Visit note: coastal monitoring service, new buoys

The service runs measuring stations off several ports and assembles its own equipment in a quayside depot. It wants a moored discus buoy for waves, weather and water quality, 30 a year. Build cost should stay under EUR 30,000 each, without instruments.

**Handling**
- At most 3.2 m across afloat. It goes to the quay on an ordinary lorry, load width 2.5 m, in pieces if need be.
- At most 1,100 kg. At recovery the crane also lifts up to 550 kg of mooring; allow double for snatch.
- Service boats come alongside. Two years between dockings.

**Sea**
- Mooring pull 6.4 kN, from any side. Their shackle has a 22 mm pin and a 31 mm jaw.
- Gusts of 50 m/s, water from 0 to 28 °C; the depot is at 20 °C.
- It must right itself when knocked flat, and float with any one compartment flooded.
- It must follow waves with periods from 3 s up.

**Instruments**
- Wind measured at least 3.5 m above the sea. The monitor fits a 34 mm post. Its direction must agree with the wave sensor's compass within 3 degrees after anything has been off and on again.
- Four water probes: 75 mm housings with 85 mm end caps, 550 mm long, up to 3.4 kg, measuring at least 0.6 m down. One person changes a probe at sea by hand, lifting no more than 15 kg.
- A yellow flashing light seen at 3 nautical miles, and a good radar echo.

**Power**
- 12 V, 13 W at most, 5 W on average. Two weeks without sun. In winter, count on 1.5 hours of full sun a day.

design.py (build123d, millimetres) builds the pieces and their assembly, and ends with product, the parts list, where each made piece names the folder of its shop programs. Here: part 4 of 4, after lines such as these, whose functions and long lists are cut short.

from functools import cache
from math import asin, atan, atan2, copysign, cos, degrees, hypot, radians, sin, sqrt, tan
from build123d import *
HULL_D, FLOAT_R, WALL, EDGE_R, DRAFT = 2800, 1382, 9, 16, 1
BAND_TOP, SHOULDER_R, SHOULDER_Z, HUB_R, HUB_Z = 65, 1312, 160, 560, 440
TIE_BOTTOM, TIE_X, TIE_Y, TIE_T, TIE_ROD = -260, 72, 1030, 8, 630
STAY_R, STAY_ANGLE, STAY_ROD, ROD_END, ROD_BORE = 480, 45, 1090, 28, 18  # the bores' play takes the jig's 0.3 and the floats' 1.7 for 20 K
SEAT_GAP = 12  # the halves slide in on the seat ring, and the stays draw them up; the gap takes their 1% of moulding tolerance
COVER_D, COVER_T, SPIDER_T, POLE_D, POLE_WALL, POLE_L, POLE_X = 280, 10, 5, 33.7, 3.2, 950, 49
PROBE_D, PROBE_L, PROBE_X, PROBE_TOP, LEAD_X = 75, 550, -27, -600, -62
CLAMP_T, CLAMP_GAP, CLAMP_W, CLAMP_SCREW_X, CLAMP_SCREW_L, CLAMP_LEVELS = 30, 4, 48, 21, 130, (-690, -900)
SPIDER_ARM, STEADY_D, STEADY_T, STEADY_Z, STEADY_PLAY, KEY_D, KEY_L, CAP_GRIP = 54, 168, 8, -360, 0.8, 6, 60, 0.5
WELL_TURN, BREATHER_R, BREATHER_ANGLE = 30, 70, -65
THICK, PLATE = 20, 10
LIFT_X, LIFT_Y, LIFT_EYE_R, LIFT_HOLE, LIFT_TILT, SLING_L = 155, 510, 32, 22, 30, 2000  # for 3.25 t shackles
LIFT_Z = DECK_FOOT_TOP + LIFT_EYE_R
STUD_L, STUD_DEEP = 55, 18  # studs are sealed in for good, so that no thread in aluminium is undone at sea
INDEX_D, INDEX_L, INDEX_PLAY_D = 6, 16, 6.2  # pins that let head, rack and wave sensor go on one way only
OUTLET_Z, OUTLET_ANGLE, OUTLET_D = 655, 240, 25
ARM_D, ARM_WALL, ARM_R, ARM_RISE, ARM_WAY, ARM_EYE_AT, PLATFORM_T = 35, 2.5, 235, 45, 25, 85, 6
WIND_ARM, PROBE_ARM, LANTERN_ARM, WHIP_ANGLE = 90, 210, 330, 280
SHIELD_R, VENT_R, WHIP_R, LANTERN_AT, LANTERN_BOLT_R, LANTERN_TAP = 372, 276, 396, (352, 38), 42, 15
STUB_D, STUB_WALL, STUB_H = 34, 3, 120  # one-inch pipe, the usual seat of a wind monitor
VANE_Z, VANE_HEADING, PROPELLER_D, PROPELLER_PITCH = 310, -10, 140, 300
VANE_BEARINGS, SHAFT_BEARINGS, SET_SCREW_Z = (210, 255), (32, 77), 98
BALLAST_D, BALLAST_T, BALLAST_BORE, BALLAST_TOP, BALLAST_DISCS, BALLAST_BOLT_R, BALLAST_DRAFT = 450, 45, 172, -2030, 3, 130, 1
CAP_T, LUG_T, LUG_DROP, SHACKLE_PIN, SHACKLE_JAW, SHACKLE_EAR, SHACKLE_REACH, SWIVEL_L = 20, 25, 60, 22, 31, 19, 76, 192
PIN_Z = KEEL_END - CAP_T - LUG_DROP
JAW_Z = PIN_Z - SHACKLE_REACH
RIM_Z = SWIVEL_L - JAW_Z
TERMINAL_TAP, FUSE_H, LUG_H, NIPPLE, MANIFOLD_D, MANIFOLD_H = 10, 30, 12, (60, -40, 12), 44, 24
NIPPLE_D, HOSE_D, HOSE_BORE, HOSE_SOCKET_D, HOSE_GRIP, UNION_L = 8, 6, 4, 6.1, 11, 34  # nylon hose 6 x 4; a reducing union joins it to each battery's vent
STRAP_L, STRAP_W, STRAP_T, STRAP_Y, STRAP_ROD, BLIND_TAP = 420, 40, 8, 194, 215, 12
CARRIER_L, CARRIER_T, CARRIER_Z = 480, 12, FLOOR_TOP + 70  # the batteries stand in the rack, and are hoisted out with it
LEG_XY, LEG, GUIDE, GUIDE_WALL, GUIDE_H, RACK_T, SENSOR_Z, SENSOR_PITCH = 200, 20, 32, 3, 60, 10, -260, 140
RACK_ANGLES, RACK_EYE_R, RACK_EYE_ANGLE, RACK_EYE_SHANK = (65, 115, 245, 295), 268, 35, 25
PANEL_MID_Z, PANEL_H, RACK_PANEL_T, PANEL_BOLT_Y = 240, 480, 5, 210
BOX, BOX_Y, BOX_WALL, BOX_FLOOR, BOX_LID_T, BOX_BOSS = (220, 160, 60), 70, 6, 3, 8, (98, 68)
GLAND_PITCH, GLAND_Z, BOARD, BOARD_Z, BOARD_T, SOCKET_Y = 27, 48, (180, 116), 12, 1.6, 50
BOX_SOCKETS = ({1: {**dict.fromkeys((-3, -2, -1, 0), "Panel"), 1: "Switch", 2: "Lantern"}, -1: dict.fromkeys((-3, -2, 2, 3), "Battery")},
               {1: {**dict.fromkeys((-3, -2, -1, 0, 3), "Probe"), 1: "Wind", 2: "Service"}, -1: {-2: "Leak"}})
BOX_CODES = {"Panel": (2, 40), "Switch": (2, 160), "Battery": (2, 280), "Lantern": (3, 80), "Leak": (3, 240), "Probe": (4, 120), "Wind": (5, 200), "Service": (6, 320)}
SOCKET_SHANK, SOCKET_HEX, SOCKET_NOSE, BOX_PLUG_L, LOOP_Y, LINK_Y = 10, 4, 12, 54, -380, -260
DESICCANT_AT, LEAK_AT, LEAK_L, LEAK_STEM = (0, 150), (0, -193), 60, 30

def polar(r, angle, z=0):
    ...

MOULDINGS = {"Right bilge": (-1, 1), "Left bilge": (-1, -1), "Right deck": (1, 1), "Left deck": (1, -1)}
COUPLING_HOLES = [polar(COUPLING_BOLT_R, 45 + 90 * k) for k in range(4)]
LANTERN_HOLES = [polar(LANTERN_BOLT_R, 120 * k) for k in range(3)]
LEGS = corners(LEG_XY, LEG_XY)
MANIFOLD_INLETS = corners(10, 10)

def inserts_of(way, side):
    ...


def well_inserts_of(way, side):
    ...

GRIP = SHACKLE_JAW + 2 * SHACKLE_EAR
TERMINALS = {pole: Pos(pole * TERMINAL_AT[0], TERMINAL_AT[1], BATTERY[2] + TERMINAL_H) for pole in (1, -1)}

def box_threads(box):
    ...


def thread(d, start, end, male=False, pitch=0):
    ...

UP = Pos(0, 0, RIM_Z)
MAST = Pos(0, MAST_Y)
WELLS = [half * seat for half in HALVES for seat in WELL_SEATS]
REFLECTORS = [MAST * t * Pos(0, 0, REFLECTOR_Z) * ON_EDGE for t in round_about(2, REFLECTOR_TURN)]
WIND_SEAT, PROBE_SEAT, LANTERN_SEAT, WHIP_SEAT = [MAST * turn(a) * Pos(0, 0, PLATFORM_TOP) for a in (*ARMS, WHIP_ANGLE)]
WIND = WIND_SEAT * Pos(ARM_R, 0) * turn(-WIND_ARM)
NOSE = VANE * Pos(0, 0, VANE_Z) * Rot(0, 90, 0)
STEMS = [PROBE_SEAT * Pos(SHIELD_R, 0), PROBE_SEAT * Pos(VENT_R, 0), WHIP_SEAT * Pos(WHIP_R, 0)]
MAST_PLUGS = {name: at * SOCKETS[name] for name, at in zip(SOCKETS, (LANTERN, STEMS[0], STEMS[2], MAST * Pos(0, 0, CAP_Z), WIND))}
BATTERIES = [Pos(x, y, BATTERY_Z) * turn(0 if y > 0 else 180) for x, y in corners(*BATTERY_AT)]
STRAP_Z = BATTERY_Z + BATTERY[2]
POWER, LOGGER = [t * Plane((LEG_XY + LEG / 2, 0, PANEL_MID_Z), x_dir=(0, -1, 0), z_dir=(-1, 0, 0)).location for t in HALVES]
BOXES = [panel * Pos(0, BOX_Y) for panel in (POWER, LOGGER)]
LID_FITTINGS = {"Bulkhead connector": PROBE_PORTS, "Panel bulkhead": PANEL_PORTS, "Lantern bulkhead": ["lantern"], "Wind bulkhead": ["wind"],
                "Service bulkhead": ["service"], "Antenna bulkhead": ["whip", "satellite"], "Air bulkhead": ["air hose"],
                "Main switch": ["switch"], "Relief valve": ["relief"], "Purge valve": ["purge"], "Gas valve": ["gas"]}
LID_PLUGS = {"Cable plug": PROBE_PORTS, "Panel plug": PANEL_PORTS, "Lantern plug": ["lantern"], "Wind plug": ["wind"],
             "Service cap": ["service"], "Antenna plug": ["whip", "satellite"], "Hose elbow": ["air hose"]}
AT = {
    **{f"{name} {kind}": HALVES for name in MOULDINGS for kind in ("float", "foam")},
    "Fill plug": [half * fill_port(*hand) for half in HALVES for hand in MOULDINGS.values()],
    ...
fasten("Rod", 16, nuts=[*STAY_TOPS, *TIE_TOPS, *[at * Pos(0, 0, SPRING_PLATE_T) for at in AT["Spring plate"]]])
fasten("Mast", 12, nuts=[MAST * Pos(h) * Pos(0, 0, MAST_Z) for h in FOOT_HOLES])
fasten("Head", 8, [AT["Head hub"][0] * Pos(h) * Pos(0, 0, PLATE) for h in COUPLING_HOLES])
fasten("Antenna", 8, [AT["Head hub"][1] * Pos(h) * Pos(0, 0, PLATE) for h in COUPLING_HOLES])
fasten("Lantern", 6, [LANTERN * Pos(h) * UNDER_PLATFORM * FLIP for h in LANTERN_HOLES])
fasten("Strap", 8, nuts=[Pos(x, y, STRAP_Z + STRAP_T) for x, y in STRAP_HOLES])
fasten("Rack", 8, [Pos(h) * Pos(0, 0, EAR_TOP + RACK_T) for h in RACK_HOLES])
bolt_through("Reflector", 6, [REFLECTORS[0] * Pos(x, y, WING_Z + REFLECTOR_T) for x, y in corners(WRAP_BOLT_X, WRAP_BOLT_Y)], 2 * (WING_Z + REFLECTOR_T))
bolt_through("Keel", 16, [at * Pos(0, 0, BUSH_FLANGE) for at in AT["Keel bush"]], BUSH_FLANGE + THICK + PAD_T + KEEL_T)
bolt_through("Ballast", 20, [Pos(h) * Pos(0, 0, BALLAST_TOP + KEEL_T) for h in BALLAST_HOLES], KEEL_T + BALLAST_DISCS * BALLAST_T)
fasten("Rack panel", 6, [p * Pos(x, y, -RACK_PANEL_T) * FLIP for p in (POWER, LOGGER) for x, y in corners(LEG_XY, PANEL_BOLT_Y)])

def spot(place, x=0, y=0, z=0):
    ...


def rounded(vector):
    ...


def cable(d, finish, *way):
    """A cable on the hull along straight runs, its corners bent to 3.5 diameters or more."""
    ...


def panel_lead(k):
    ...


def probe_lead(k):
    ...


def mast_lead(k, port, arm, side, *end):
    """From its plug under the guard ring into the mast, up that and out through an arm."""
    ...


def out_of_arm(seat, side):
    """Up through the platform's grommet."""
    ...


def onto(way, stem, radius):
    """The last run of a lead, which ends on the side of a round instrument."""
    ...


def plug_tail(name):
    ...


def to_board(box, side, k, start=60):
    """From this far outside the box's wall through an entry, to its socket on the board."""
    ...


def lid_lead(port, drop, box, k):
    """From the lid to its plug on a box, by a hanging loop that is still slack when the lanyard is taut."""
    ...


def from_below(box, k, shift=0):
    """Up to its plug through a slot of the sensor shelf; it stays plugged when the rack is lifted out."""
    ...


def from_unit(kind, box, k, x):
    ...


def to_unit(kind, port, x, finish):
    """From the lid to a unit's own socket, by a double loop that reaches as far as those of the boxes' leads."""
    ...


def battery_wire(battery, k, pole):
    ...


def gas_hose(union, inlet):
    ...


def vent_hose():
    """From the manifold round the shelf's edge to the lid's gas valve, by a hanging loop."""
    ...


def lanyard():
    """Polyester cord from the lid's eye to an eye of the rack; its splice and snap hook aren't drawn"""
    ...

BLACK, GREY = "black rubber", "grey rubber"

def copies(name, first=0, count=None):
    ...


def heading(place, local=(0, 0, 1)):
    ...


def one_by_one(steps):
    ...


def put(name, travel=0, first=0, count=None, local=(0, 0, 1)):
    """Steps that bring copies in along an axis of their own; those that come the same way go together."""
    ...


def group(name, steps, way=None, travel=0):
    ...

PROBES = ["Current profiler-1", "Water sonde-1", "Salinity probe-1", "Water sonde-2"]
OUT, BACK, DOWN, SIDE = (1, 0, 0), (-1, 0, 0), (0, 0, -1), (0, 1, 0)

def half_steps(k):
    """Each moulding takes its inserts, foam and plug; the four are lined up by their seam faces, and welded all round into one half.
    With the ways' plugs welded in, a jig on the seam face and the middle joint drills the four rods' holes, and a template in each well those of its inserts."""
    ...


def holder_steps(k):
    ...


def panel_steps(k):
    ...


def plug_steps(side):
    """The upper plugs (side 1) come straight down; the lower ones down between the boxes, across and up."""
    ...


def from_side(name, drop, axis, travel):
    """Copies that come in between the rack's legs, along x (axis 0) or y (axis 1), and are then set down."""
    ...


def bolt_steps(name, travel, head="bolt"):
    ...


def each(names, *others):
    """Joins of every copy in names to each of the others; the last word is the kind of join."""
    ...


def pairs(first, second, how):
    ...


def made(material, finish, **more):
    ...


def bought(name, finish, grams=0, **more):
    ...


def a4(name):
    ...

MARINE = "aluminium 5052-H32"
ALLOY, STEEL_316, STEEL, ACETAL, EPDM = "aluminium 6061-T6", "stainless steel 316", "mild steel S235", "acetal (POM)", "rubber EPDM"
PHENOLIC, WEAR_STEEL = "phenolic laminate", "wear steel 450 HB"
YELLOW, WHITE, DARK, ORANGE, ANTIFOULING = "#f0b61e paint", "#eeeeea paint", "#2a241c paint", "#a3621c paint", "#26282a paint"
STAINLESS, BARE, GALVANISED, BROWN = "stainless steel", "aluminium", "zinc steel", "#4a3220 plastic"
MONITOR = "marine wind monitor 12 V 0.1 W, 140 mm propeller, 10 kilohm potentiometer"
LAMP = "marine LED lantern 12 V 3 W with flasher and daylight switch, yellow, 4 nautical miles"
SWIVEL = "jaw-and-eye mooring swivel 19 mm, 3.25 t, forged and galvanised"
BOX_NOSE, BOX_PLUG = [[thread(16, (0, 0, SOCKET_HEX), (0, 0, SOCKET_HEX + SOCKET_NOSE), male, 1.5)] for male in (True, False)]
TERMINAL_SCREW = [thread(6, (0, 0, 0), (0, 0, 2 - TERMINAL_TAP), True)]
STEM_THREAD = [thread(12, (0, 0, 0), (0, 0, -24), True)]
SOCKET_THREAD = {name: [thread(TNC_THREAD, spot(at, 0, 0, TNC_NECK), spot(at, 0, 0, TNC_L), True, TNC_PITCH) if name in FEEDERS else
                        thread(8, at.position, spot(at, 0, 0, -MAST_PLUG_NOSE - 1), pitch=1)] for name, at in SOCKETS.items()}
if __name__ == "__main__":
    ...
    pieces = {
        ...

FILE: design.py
        "Mast foot": made(MARINE, WHITE), "Mast gusset": made(MARINE, WHITE), "Mast tube": made(ALLOY, WHITE), "Mast neck": made(ALLOY, WHITE),
        "Grommet": bought("slit grommet for a 25 mm hole", BLACK, material=EPDM), "Arm grommet": bought(f"slit grommet for a {ARM_WAY} mm hole in {PLATFORM_T} mm plate", BLACK, material=EPDM),
        "Reflective sleeve": bought("self-adhesive retro-reflective marine tape, 210 wide", "#76827f plastic", 40),
        "Reflector half": made(MARINE, ORANGE), "Reflector fin": made(MARINE, ORANGE),
        **{name: made(ALLOY, DARK) for name in ("Head hub", "Head tube", "Head arm", "Sensor ring", "Wind stub", "Wind key")},
        **{name: made(MARINE, DARK) for name in ("Wind platform", "Probe platform", "Lantern platform", "Whip tab")},
        "Air probe": bought("air temperature and humidity probe 12 V 0.05 W in a louvred shield", "#55595c plastic", 250, threads=STEM_THREAD + SOCKET_THREAD["air probe"]),
        "Pressure port": bought("static pressure port with water trap", "black plastic", 50, threads=STEM_THREAD),
        "Whip antenna": bought("marine UHF whip antenna, 420 mm, with a 50 ohm TNC socket", "#9aa0a6 plastic", 120, threads=STEM_THREAD + SOCKET_THREAD["whip"]),
        "Satellite antenna": bought("low-profile Iridium and GPS antenna, stainless base, with a 50 ohm TNC socket", "#33302b plastic", 300,
                                    threads=[thread(8, h, h + Vector(0, 0, 10)) for h in COUPLING_HOLES] + SOCKET_THREAD["satellite"]),
        "Lantern base": bought(LAMP, "black plastic", 450, threads=[thread(6, h, h + Vector(0, 0, LANTERN_TAP)) for h in LANTERN_HOLES] + SOCKET_THREAD["lantern"]),
        "Lantern lens": bought(LAMP, "clear", 190, material="PC"), "Lantern LED lamp": bought(LAMP, "#f4f0d8 plastic", 60),
        "Wind post": bought(MONITOR, "black plastic", 170, threads=[thread(6, (23, 0, SET_SCREW_Z), (STUB_D / 2, 0, SET_SCREW_Z))] + SOCKET_THREAD["wind"]),
        "Vane potentiometer": bought(MONITOR, "#2b5f8e plastic", 20), "Speed coil": bought(MONITOR, "copper", 15),
        "Wind vane": bought(MONITOR, "#aeb6ba plastic", 280), "Propeller": bought(MONITOR, "black plastic", 20),
        "Propeller shaft": bought(MONITOR, STAINLESS, 9), "Speed magnet": bought(MONITOR, "dark grey plastic", 6),
        **{f"{where} bearing {ring} ring": bought(MONITOR, STAINLESS, material="stainless steel 420") for where in ("Vane", "Shaft") for ring in ("inner", "outer")},
        **{name: made(STEEL, ANTIFOULING) for name in ("Keel head", "Keel tube", "Keel fin", "Ballast flange", "Keel cap", "Mooring lug")},
        "Mooring bush": made(WEAR_STEEL, "blackened steel"),
        "Ballast disc": made("cast iron", ANTIFOULING), "Anode": bought("bolt-on zinc anode 150 x 60 x 30, cast on a steel strap", "zinc", 1450, material="zinc"),
        "Shackle": bought("bow shackle 19 mm, 4.75 t, forged and galvanised", GALVANISED, material="alloy steel 42CrMo4"),
        "Shackle bolt": bought("shackle safety bolt 22 mm, galvanised", GALVANISED, material="alloy steel 42CrMo4",
                               threads=[thread(SHACKLE_PIN, (0, 0, -GRIP + 2), (0, 0, -GRIP - 32), True, 2.5)]),
        "Shackle nut": bought("shackle nut M22, galvanised", GALVANISED, material="alloy steel 42CrMo4", threads=[thread(SHACKLE_PIN, (0, 0, 0), (0, 0, 18), pitch=2.5)]),
        "Split pin": a4("split pin 5 x 40, A4"),
        "Swivel jaw": bought(SWIVEL, GALVANISED, material="alloy steel 42CrMo4"), "Swivel eye": bought(SWIVEL, GALVANISED, material="alloy steel 42CrMo4"),
        "Battery": bought("sealed lead-acid battery 12 V 62 Ah with central degassing by an 8 mm spigot", "dark grey plastic", 21000,
                          threads=[thread(6, at.position, spot(at, 0, 0, -TERMINAL_TAP)) for at in TERMINALS.values()]),
        "Terminal fuse": bought("bolt-on battery fuse 20 A, with M6 screw, ring lug and cap", "red plastic", 45, threads=TERMINAL_SCREW),
        "Terminal lug": bought("battery terminal with M6 screw, ring lug and cap", "black plastic", 15, threads=TERMINAL_SCREW),
        "Gas manifold": bought("five-way push-in manifold for 6 mm hose, M6 stud", "black plastic", 50, threads=[thread(6, (0, 0, 0), (0, 0, -8), True)]),
        "Vent union": bought(f"reducing compression union {NIPPLE_D} to {HOSE_D} mm, polypropylene, with clamp rings", "light grey plastic", 5, material="PP"),
        "Rack eye": bought("eye bolt DIN 580 M10 x 25, 230 kg, A4", STAINLESS, material=STEEL_316, threads=[thread(10, (0, 0, 0), (0, 0, -RACK_EYE_SHANK), True)]),
        "Leg ferrule": bought("tapered rubber ferrule for 20 mm square bar", BLACK, material=EPDM),
        **{name: made(MARINE, BARE) for name in ("Battery shelf", "Battery tray", "Rack ring", "Sensor shelf", "Power panel", "Logger panel")},
        **{name: made(ALLOY, BARE) for name in ("Battery strap", "Rack guide", "Rack leg")},
        "Leak sensor": bought("leak sensor 12 V 0.01 W on an M12 stem", "#2b5f8e plastic", 30, threads=[thread(12, (0, 0, 0), (0, 0, -LEAK_STEM), True)]),
        "Wave sensor": bought("inertial wave sensor with compass 12 V 1 W, RS-485", "#2b5f8e paint", 2400),
        "Desiccant canister": bought("desiccant and hydrogen catalyst canister, 1 litre an hour, M6 stud", BARE, 400, threads=[thread(6, (0, 0, 0), (0, 0, -8), True)]),
        "Power box": bought("gasketed IP66 enclosure 220 x 160 x 68, base tapped for 14 entries", "light grey paint", 950, material="aluminium A380", threads=box_threads(0)),
        "Logger box": bought("gasketed IP66 enclosure 220 x 160 x 68, base tapped for 12 entries", "light grey paint", 950, material="aluminium A380", threads=box_threads(1)),
        "Box lid": bought("gasketed IP66 enclosure lid 220 x 160", "light grey paint", 390, material="aluminium A380"),
        **{f"{code} box socket": bought(f"panel socket M16, {poles} poles 12 A, coding key at {angle} degrees, IP67", "black plastic", 20,
                                        threads=[thread(16, (0, 0, 0), (0, 0, -SOCKET_SHANK), True, 1.5), *BOX_NOSE]) for code, (poles, angle) in BOX_CODES.items()},
        **{f"{code} box plug": bought(f"straight plug, {poles} poles 12 A, coding key at {angle} degrees, with a locking ring and cable grip", "black plastic", 25, threads=BOX_PLUG)
           for code, (poles, angle) in BOX_CODES.items()},
        "Gland": bought("GLAND M16", "black plastic"), "Power board": made("FR4", "green plastic"), "Logger board": made("FR4", "green plastic"),
        "Charge regulator": bought("solar charge regulator 12 V 15 A with low-voltage cut-off", "black paint", 300),
        "Modem": bought("Iridium and UHF modem with GPS receiver 12 V 6 W", "black paint", 500),
        "Barometer": bought("barometer 12 V 0.05 W, RS-485", "light grey plastic", 100),
        "Mast dowel": a4("half-length knurled pin 8 x 24, A4"), "Index pin": a4(f"half-length knurled pin {INDEX_D} x {INDEX_L}, A4"),
        "Clamp pin": a4(f"ISO2338 {KEY_D}x{KEY_L}"), "Set screw": a4("ISO4026 M6x8 with locking patch"), "Bulkhead nut": a4("ISO4035 M16x1.5"),
        "Tie rod": a4(f"ROD M16x{TIE_ROD}"), "Stay rod": a4(f"ROD M16x{STAY_ROD}"),
        "Lid stud": a4(f"ROD M10x{STUD_L} set in sealing threadlocker"), "Mast stud": a4(f"ROD M12x{STUD_L} set in sealing threadlocker"),
        "Strap rod": a4(f"ROD M8x{STRAP_ROD} with locking patch"),
        "Reflector bolt": a4("ISO4017 M6x20"), "Keel bolt": a4("ISO4017 M16x70"), "Ballast bolt": a4("ISO4017 M20x180"),
        **{name: a4(f"{size} with locking patch") for name, size in {
            "Fender screw": "ISO7380 M6x25", "Panel screw": "ISO7380 M6x25", "Clip screw": "ISO7380 M6x16", "Well screw": "ISO4762 M6x30",
            "Shoe screw": "ISO7380 M6x20", "Head screw": "ISO4762 M8x25",
            "Antenna screw": "ISO4762 M8x20", "Lantern screw": "ISO4762 M6x20", "Clamp screw": f"ISO4762 M8x{CLAMP_SCREW_L}",
            "Anode screw": "ISO4762 M8x20", "Rack screw": "ISO4762 M8x30", "Sensor screw": "ISO4762 M6x16", "Rack panel screw": "ISO4762 M6x20",
            "Box screw": "ISO4762 M4x12", "Box lid screw": "ISO4762 M4x16", "Board screw": "ISO4762 M3x8", "Unit screw": "ISO4762 M4x8"}.items()},
        **{f"{name} nut": a4(f"ISO7040 M{d}") for name, d in {"Rod": 16, "Mast": 12, "Reflector": 6, "Stem": 12, "Keel": 16, "Ballast": 20, "Strap": 8, "Leak": 12, "Eye": 10, "Clamp": 8}.items()},
        **{f"{name} washer": a4(f"ISO7089 M{d}") for name, d in {"Rod": 16, "Mast": 12, "Reflector": 6, "Head": 8, "Antenna": 8,
                                                                 "Lantern": 6, "Keel": 16, "Ballast": 20, "Strap": 8, "Rack": 8, "Rack panel": 6}.items()},
    }
    for name, piece in pieces.items():
        if "bought" not in piece:
            piece.setdefault("folder", name.lower().replace(" ", "_"))

    vane = ["Wind vane-1", *copies("Vane bearing outer ring"), *copies("Shaft bearing outer ring")]
    propeller = ["Propeller-1", "Propeller shaft-1", "Speed magnet-1", *copies("Shaft bearing inner ring")]
    monitor = ["Wind post-1", "Vane potentiometer-1", "Speed coil-1", *copies("Vane bearing inner ring"), *vane, *propeller]
    moving = {"swivel": ["Swivel jaw-1", "Shackle bolt-2", "Shackle nut-2", "Split pin-2"], "shackle": ["Shackle-1", "Shackle bolt-1", "Shackle nut-1", "Split pin-1"],
              "vane": vane, "propeller": propeller}
    apart = ["Swivel eye-1", *[copy for body in moving.values() for copy in body]]
    way_floats = [f"{hand} {level} float-{k}" for k in (1, 2) for hand in ("Left", "Right") for level in ("deck", "bilge")]
    platforms = ["Wind platform-1", "Probe platform-1", "Lantern platform-1"]

    collar = [*put("Flange"), *put("Collar band", 50, local=DOWN), *one_by_one(put("Shell frame", 80, local=DOWN)),
              *[step for name in ("Deck rib", "Lifting lug", "Shelf rib", "Tow lug", "Deck foot") for step in put(name, 300, local=OUT)],
              *put("Mast shelf", 200, local=SIDE), *put("Shelf web", 400, local=OUT), *put("Shelf sole", 400, local=SIDE), *put("Skirt", 500, local=(0, -1, 0)),
              {"put": ["Short skirt-1"], "from": [0, -1, 0], "travel": 200}]
    # The seat ring is welded on mandrels that hang in the deck feet's holes
    cylinder = [*put("Floor"), *put("Rack guide", 80), *put("Shell", 100), *group("collar", collar, (0, 0, 1), 50), *put("Seat ring", 500, local=SIDE),
                *put("Mast dowel", 150), *put("Mast stud", 150), *put("Lid stud", 60), *put("Index pin", 20, 0, 1)]
    batteries = [*put("Strap rod", 300, local=DOWN), *from_side("Battery", 35, 0, 420), *from_side("Battery strap", 30, 1, 460),
                 *from_side("Strap washer", 25, 1, 60), *from_side("Strap nut", 25, 1, 60), *from_side("Terminal lug", 20, 1, 120), *from_side("Terminal fuse", 20, 1, 120),
                 *from_side("Vent union", 50, 0, 220)]
    rack = [*put("Sensor shelf"), *[{"put": [leg], "from": [x / abs(x), 0, 0], "travel": 50} for leg, (x, _) in zip(copies("Rack leg"), LEGS)],
            *put("Battery shelf", 100, local=DOWN), *put("Rack ring", 30), *put("Battery tray", 560, local=OUT), *put("Leg ferrule", 40, local=DOWN),
            *put("Rack eye", 40), {"put": ["Eye nut-1"], "path": [[0, 0, -20], [0, -330, 0]]}, {"put": ["Eye nut-2"], "path": [[0, 0, -20], [0, 330, 0]]},
            *put("Leak sensor", 100), *from_side("Leak nut", 25, 1, 60), {"put": ["Gas manifold-1"], "path": [[0, 0, -15], [0, -260, 0]]},
            *put("Index pin", 900, 2, 1), *put("Wave sensor", 900), *put("Sensor screw", 900), *put("Desiccant canister", 900),
            *group("power panel", panel_steps(0), OUT, 200), *group("logger panel", panel_steps(1), BACK, 200), *bolt_steps("Rack panel", 120, "screw"),
            *batteries, *plug_steps(-1)]
    lid = [*put("Lid ring"), *put("Lid dome", 30, local=DOWN), *put("Lid handle", 80), *put("Lid eye", 100, local=SIDE),
           *[step for name in LID_FITTINGS for step in put(name, 60)], *put("Bulkhead nut", 120)]
    guard = [*put("Guard base"), *put("Guard post", 150), {"put": ["Guard ring-1"], "from": [0, 0, 1], "travel": 50}, *put("Guard pad", 20, local=DOWN), *put("Guard bush", 180)]
    # The mast's leads are drawn up from the outlet by their slim plugs, through deburred ways, before the head goes on; slit grommets and bung then close round them
    head = [*put("Head tube"), *put("Head hub", 60, local=DOWN), *put("Head arm", 100), *put("Arm eye", 60, local=SIDE),
            *[step for name in ("Wind platform", "Probe platform", "Lantern platform") for step in put(name, 80)], *put("Sensor ring", 100), *put("Whip tab", 80),
            *put("Wind stub", 80), *put("Wind key", 130),
            *group("satellite antenna", [*put("Satellite antenna"), *put("Feeder plug", 20, 1, 1)], (0, 0, 1), 100), *bolt_steps("Antenna", 100, "screw"),
            *put("Air probe", 150), *put("Pressure port", 200), *put("Whip antenna", 200), *put("Stem nut", 40),
            {"put": ["Lantern base-1", "Lantern lens-1", "Lantern LED lamp-1"], "from": [0, 0, 1], "travel": 450}, *bolt_steps("Lantern", 40, "screw"),
            *group("wind monitor", [{"put": monitor}, *put("Mast plug", 70, 2, 1)], (0, 0, 1), 400), *put("Set screw", 30), *put("Arm grommet", 200),
            *[{"put": [plug], "path": [heading(at, (0, 0, 30)), [0, 0, 500]]} for plug, at in zip([*copies("Mast plug", 0, 2), "Feeder plug-1"], MAST_PLUGS.values())]]
    mast = [*put("Mast foot"), *put("Mast tube", 30), *put("Mast gusset", 60, local=OUT), *put("Mast neck", 40),
            *put("Index pin", 20, 1, 1), {"put": ["Reflective sleeve-1"], "in_place": "wound"},
            *[step for k in range(2) for step in group(f"reflector half {k + 1}", [*put("Reflector half", 0, k, 1), *put("Reflector fin", 20, k, 1, OUT)], heading(REFLECTORS[k]), 200)],
            *bolt_steps("Reflector", 200), *put("Lead bung", 50), *group("head", head, (0, 0, 1), 40), *bolt_steps("Head", 60, "screw"), *put("Grommet", 80)]
    keel = [*put("Keel head"), *put("Keel tube", 30, local=DOWN), *put("Keel fin", 350, local=OUT), *put("Ballast flange", 200, local=SIDE),
            *group("keel cap", [*put("Keel cap"), *put("Mooring lug", 30, local=(0, -1, 0))], DOWN, 30), *put("Mooring bush", 100),
            *[step for k in range(BALLAST_DISCS) for step in put("Ballast disc", 330, k, 1, DOWN)], *bolt_steps("Ballast", 200), *put("Keel pad", 30)]

    product = {
        "name": "Discus wave and weather buoy",
        "yearly": 30,
        "pieces": pieces,
        "bodies": {"mooring": ["Swivel eye-1"], "hull": [copy for name in AT for copy in copies(name) if copy not in apart], **moving},
        "joins": [
            # TIG welds: cylinder, lid, guard, mast, head, reflector, rack and probe holders. MAG welds: keel. Extrusion welds: floats. Hot-gas welds: their fill plugs.
            # Each weldment is machined and coated before anything is fitted to it. The beads aren't drawn
            *each(["Floor-1", *copies("Seat ring"), "Collar band-1"], "Shell-1", "weld"),
            *each(["Flange-1", *copies("Shell frame"), "Mast shelf-1", *copies("Shelf web"), "Shelf sole-1", *copies("Deck foot")], "Collar band-1", "weld"),
            *each(["Tow lug-1", *copies("Lifting lug"), *copies("Deck rib"), *copies("Shelf rib")], "Collar band-1", "Flange-1", "weld"),
            *each(copies("Skirt"), "Flange-1", "weld"), *pairs(copies("Skirt"), copies("Lifting lug"), "weld"),
            *each(["Short skirt-1"], "Flange-1", *copies("Lifting lug"), "weld"), *pairs(copies("Lifting lug"), copies("Deck foot"), "weld"),
            *pairs(copies("Deck rib"), sorted(2 * copies("Deck foot")), "weld"), *each(copies("Shelf web"), "Mast shelf-1", "Shelf sole-1", "weld"),
            *each(copies("Shelf rib"), "Mast shelf-1", "weld"), *[[*copies(name), "weld"] for name in ("Seat ring", "Shell frame", "Skirt", "Ballast flange")],
            *each(copies("Rack guide"), "Floor-1", "weld"), *each(["Lid ring-1", "Lid eye-1", *copies("Lid handle")], "Lid dome-1", "weld"),
            *each(copies("Guard post"), "Guard base-1", "Guard ring-1", "weld"),
            *each(["Mast foot-1", "Mast neck-1"], "Mast tube-1", "weld"), *each(copies("Mast gusset"), "Mast tube-1", "Mast foot-1", "weld"),
            *each([*copies("Head hub"), *copies("Head arm")], "Head tube-1", "weld"), *pairs(copies("Head arm"), platforms, "weld"), ["Arm eye-1", "Head arm-2", "weld"],
            *each([*platforms, "Whip tab-1"], "Sensor ring-1", "weld"), *each(["Wind stub-1", "Wind key-1"], "Wind platform-1", "weld"), ["Wind key-1", "Wind stub-1", "weld"],
            *pairs(copies("Reflector fin"), copies("Reflector half"), "weld"), *each(copies("Rack leg"), "Battery shelf-1", "Sensor shelf-1", "Rack ring-1", "weld"),
            ["Battery tray-1", "Battery shelf-1", "weld"],
            *pairs(copies("Probe pole"), copies("Well spider"), "weld"), *pairs(copies("Well handle"), copies("Well spider"), "weld"),
            *pairs(copies("Pole steady"), copies("Probe pole"), "weld"),
            *each(["Keel head-1", *copies("Ballast flange"), "Keel cap-1"], "Keel tube-1", "weld"), *each(copies("Keel fin"), "Keel tube-1", "Keel head-1", "weld"),
            ["Mooring lug-1", "Keel cap-1", "weld"],
            *pairs(copies("Fill plug"), [f"{name} float-{k}" for k in (1, 2) for name in MOULDINGS], "weld"),
            *pairs(copies("Left deck float") + copies("Left bilge float"), copies("Right deck float") + copies("Right bilge float"), "weld"),
            *pairs(copies("Left deck float") + copies("Right deck float"), copies("Left bilge float") + copies("Right bilge float"), "weld"),
            # Spin welds: the inserts
            *pairs(copies("Insert"), [f"{name} float-{k}" for k in (1, 2) for stage in (inserts_of, well_inserts_of)
                                       for name, hand in MOULDINGS.items() for _ in stage(*hand)], "weld"),
            # Extrusion welds: the ways' plugs
            *[join for name in ("Stay plug", "Tie plug") for join in pairs(copies(name), way_floats, "weld")],
            ["Mooring bush-1", "Mooring lug-1", "press"],
            # A split pin slides into its hole and has its legs bent apart
            *pairs(copies("Split pin"), copies("Shackle bolt"), "press"),
            ["Mast dowel-1", "Mast shelf-1", "press"], *pairs(copies("Index pin"), ["Flange-1", "Mast neck-1", "Sensor shelf-1"], "press"),
            *pairs(copies("Leg ferrule"), copies("Rack leg"), "press"), ["Lead bung-1", "Mast neck-1", "press"],
            *[join for k in range(4) for join in each([*copies("Clamp pin", 2 * k, 2), f"Pole cap-{k + 1}"], f"Probe pole-{k + 1}", "press")],
            ["Grommet-1", "Mast tube-1", "snap"], *pairs(copies("Arm grommet"), platforms[1:], "snap"),
            # One join to each pair of clamp halves: screw and nut hold the second half, and the cross pin holds both on the pole.
            *[join for k, probe in enumerate(PROBES) for join in each(copies("Probe clamp", 4 * k, 4)[::2], probe, "clamp")],
            *pairs(copies("Vent union"), copies("Battery"), "clamp"),
            # The reflector needs no join: its four bolts draw both saddles onto the mast.
            ["Reflective sleeve-1", "Mast tube-1", "glue"], *pairs(copies("Panel buffer"), sorted(4 * copies("Panel frame")), "glue"),
            # Polyurethane sealant keeps pads and bushes on the guard when it is lifted off.
            *each([*copies("Guard pad"), *copies("Guard bush")], "Guard base-1", "glue")],
        # No axis is driven. The sea carries the hull and turns it about the head of its mooring; the wind turns vane and propeller.
        # Afloat it also heaves and drifts on its slack line, and tilts about its waterline, by 30 degrees at most in service
        "joints": [
            {"name": "yaw", "type": "hinge", "on": "mooring", "moves": "swivel", "at": [0, 0, RIM_Z + JAW_Z - 92], "axis": [0, 0, 1]},
            {"name": "roll", "type": "hinge", "on": "swivel", "moves": "shackle", "at": [0, 0, RIM_Z + JAW_Z], "axis": [0, 1, 0], "range": [-80, 80], "slack": True, "holds_by": "load"},
            {"name": "pitch", "type": "hinge", "on": "shackle", "moves": "hull", "at": [0, 0, RIM_Z + PIN_Z], "axis": [1, 0, 0], "range": [-80, 90], "slack": True, "holds_by": "load"},
            {"name": "vane", "type": "hinge", "on": "hull", "moves": "vane", "at": rounded(spot(UP * WIND, 0, 0, VANE_BEARINGS[0])), "axis": [0, 0, 1]},
            {"name": "propeller", "type": "hinge", "on": "vane", "moves": "propeller", "at": rounded(spot(UP * NOSE, 0, 0, SHAFT_BEARINGS[1])),
             "axis": list(polar(1, VANE_HEADING))}],
        # Solar rail, 17 V 10.5 A: four panels, each by its own lead, bulkhead and blocking diode on the power board, to the charge regulator.
        # Battery rail, 12 V 248 Ah: four batteries, each by a 20 A fuse on its terminal, two 2.5 mm2 wires, a plug and a 10 A fuse on the power board;
        # from there by one 15 A fuse, a 24 A terminal and a 2.5 mm2 lead to the regulator.
        # Load rail, 12 V 1.1 A at most and 0.4 A in the mean: the regulator's load output, a 7.5 A fuse and the main switch on the lid.
        # From there a 1 A fuse feeds the lantern, which flashes by itself, and a 3 A fuse the logger board.
        # The logger board makes 5 V and 3.3 V for itself. The four probes and the air probe each have a port with its own switch, resetting fuse,
        # RS-485 line and surge suppressors. Wave sensor, barometer, leak sensor and modem (RS-232) each have a resetting fuse.
        # It reads the wind monitor's coil, and its potentiometer, which is fed through 1 kilohm. It logs to a card, read out by the lid's service port.
        # The modem feeds both antennas by 50 ohm low-loss coaxial cables (2.5 dB at 1.6 GHz), which end in TNC plugs; a hose joins the pressure port to the barometer.
        # Hoses lead the batteries' gas from a union on each vent through a manifold and the lid's gas valve to the open air; the catalyst takes what seeps past them.
        # The mast's leads lie in one braided sleeve, and the plugs at the probes and at the rack's units aren't drawn
        "cables": [
            *[panel_lead(k) for k in range(4)], *[probe_lead(k) for k in range(4)],
            mast_lead(0, "lantern", LANTERN_ARM, 4, *out_of_arm(LANTERN_SEAT, 4), plug_tail("lantern")),
            mast_lead(1, "whip", LANTERN_ARM, -4, *out_of_arm(LANTERN_SEAT, -4), spot(LANTERN_SEAT, 385, -100, 6),
                      spot(MAST_PLUGS["whip"], 0, 0, 120), plug_tail("whip")),
            mast_lead(2, "air probe", PROBE_ARM, 4, *out_of_arm(PROBE_SEAT, 4), spot(MAST_PLUGS["air probe"], 0, 0, 88), plug_tail("air probe")),
            mast_lead(3, "air hose", PROBE_ARM, -2, *onto(out_of_arm(PROBE_SEAT, -2), STEMS[1], 14)),
            mast_lead(4, "satellite", None, 0, plug_tail("satellite")),
            mast_lead(5, "wind", WIND_ARM, 0, spot(WIND, 0, 0, -PLATFORM_T / 2), plug_tail("wind")),
            *[lid_lead(port, 40 + 7 * k, 0, k - 3) for k, port in enumerate(("panel 1", "panel 2", "panel 3", "panel 0", "switch", "lantern"))],
            *[lid_lead(port, 75 + 7 * k, 1, k - 3) for k, port in enumerate(("well 3", "well 2", "well 0", "well 1", "wind", "service", "air probe"))],
            *[cable(5, GREY, *to_board(box, side, k, -SOCKET_SHANK)) for box, rows in enumerate(BOX_SOCKETS) for side, row in rows.items() for k in row],
            *[battery_wire(battery, k, pole) for battery, k in zip(BATTERIES, (-3, -2, 2, 3)) for pole in (1, -1)],
            *[from_unit("regulator", 0, k, k * GLAND_PITCH) for k in (-1, 0, 1)], from_unit("barometer", 1, -3, -95), from_unit("modem", 1, 1, 40),
            cable(6, GREY, *to_board(0, 1, 3)[::-1], spot(BOXES[0], 150, BOX[1] / 2 + 60, GLAND_Z),
                  *[spot(BOXES[1], x, LINK_Y, 90) for x in (-150, 0)], *to_board(1, -1, 0)),
            cable(6, GREY, (0, 0, SENSOR_Z + 120), (0, 0, SENSOR_Z + 150), spot(LOGGER, -GLAND_PITCH, SENSOR_Z + 150 - PANEL_MID_Z, GLAND_Z), *to_board(1, -1, -1)),
            cable(4, GREY, (*LEAK_AT, CARRIER_Z + LEAK_STEM), (*LEAK_AT, STRAP_Z + 60), *from_below(1, -2)),
            *[gas_hose(*ends) for ends in zip(AT["Vent union"], MANIFOLD_INLETS)], vent_hose(), lanyard(),
            to_unit("modem", "whip", 60, BLACK), to_unit("modem", "satellite", 110, BLACK), to_unit("barometer", "air hose", -110, "clear")],
        "order": [
            *cylinder, *[step for k, way in enumerate((1, -1)) for step in (
                {"group": f"half {k + 1}", "steps": half_steps(k)}, {"put": [f"@half {k + 1}"], "path": [[0, 0, -SEAT_GAP], [700 * way, 0, 0]]})],
            *put("Tie plate", 300), *put("Stay bush", 150), *put("Stay rod", 1200), *put("Tie rod", 900),
            *put("Plunger", 500), *put("Rubber spring", 500), *put("Spring plate", 500), *put("Rod washer", 400), *put("Rod nut", 400),
            *put("Fender", 100, local=OUT), *put("Fender bush", 60), *put("Fender screw", 60),
            *put("Solar panel", 100), *put("Panel gasket", 100), *put("Panel frame", 100), *put("Panel bush", 100), *put("Panel screw", 100), *put("Panel buffer", 100),
            *group("rack", rack, (0, 0, 1), 1500), *bolt_steps("Rack", 60, "screw"), *plug_steps(1),
            *put("Lid O-ring", 80), *group("lid", lid, (0, 0, 1), 80), *group("guard", guard, (0, 0, 1), 160), *put("Lid nut", 180),
            *group("mast", mast, (0, 0, 1), 320), *one_by_one(put("Mast washer", 100) + put("Mast nut", 100)), *[step for name in LID_PLUGS for step in put(name, 80)],
            *[step for k in range(4) for step in group(f"probe holder {k + 1}", holder_steps(k), (0, 0, 1), 1400)], *one_by_one(put("Well screw", 200)),
            *put("Cable clip", 400), *put("Clip screw", 400),
            *one_by_one(put("Keel bush", 60)), *group("keel", keel, DOWN, 200), *bolt_steps("Keel", 100),
            *put("Anode", 100), *put("Plate anode", 150), *put("Anode screw", 100), *put("Rod anode", 100),
            *put("Shackle", 100, local=DOWN), *put("Shackle bolt", 120, 0, 1), *put("Shackle nut", 50, 0, 1), *put("Split pin", 50, 0, 1),
            {"put": ["Swivel jaw-1", "Swivel eye-1"], "from": [0, 0, -1], "travel": 100},
            *put("Shackle bolt", 120, 1, 1), *put("Shackle nut", 50, 1, 1), *put("Split pin", 50, 1, 1)],
        "show": [
            {"move": {"pitch": 8, "roll": -4, "yaw": 15, "vane": 50, "propeller": 1440}, "seconds": 1.5},
            {"light": True, "move": {"pitch": -7, "roll": 6, "yaw": 35, "vane": -40, "propeller": 2880}, "seconds": 2},
            {"move": {"pitch": 5, "roll": -6, "yaw": 15, "vane": 190, "propeller": 4320}, "seconds": 1.5},
            {"light": False, "move": {"pitch": 0, "roll": 0, "yaw": 0, "vane": 0, "propeller": 5760}, "seconds": 1.5}],
        "balances": True,
        "stands": False,
        "mounted": ["Swivel eye-1"],  # it floats, and this eye holds the mooring line, which belongs to the site
        "spec": {"grams": 925000, "size": [HULL_D, HULL_D, None], "volts": 12, "watts": 13,
                 # The sea lifts the hull against its mooring; the sun warms the cylinder's air until the relief valve opens;
                 # at recovery each sling leg carries half of buoy and mooring, doubled for the snatch of a wave.
                 "loads": [{"on": "Shell-1", "newtons": 6400, "way": [0, 0, 1]}, {"in": "Shell-1", "bar": 0.1},
                           *[{"on": lug, "newtons": 16500, "way": heading(Rot(LIFT_TILT, -side * degrees(asin(LIFT_X / SLING_L)), 0)),
                              "at": rounded(spot(UP * Pos(side * LIFT_X, -LIFT_Y, LIFT_Z) * Rot(LIFT_TILT, 0, 0), 0, 0, LIFT_HOLE / 2))}
                             for lug, side in zip(copies("Lifting lug"), (1, -1))]],
                 # The sea rises and falls in a well, and rain that gets into the mast runs out under its shelf.
                 "flows": [{"of": "water", "bar": 0.05, "in": rounded(spot(UP * WELLS[1], LEAD_X, 0, -400)),
                            "out": rounded(spot(UP * WELLS[1], *polar(BREATHER_R, BREATHER_ANGLE, COVER_T / 2))), "bore": 20},
                           {"of": "water", "bar": 0.01, "in": rounded(spot(UP * MAST, 0, 0, OUTLET_Z - 60)), "out": rounded(spot(UP * MAST, 0, 0, HUB_Z - THICK / 2)), "bore": 12}]},
    }
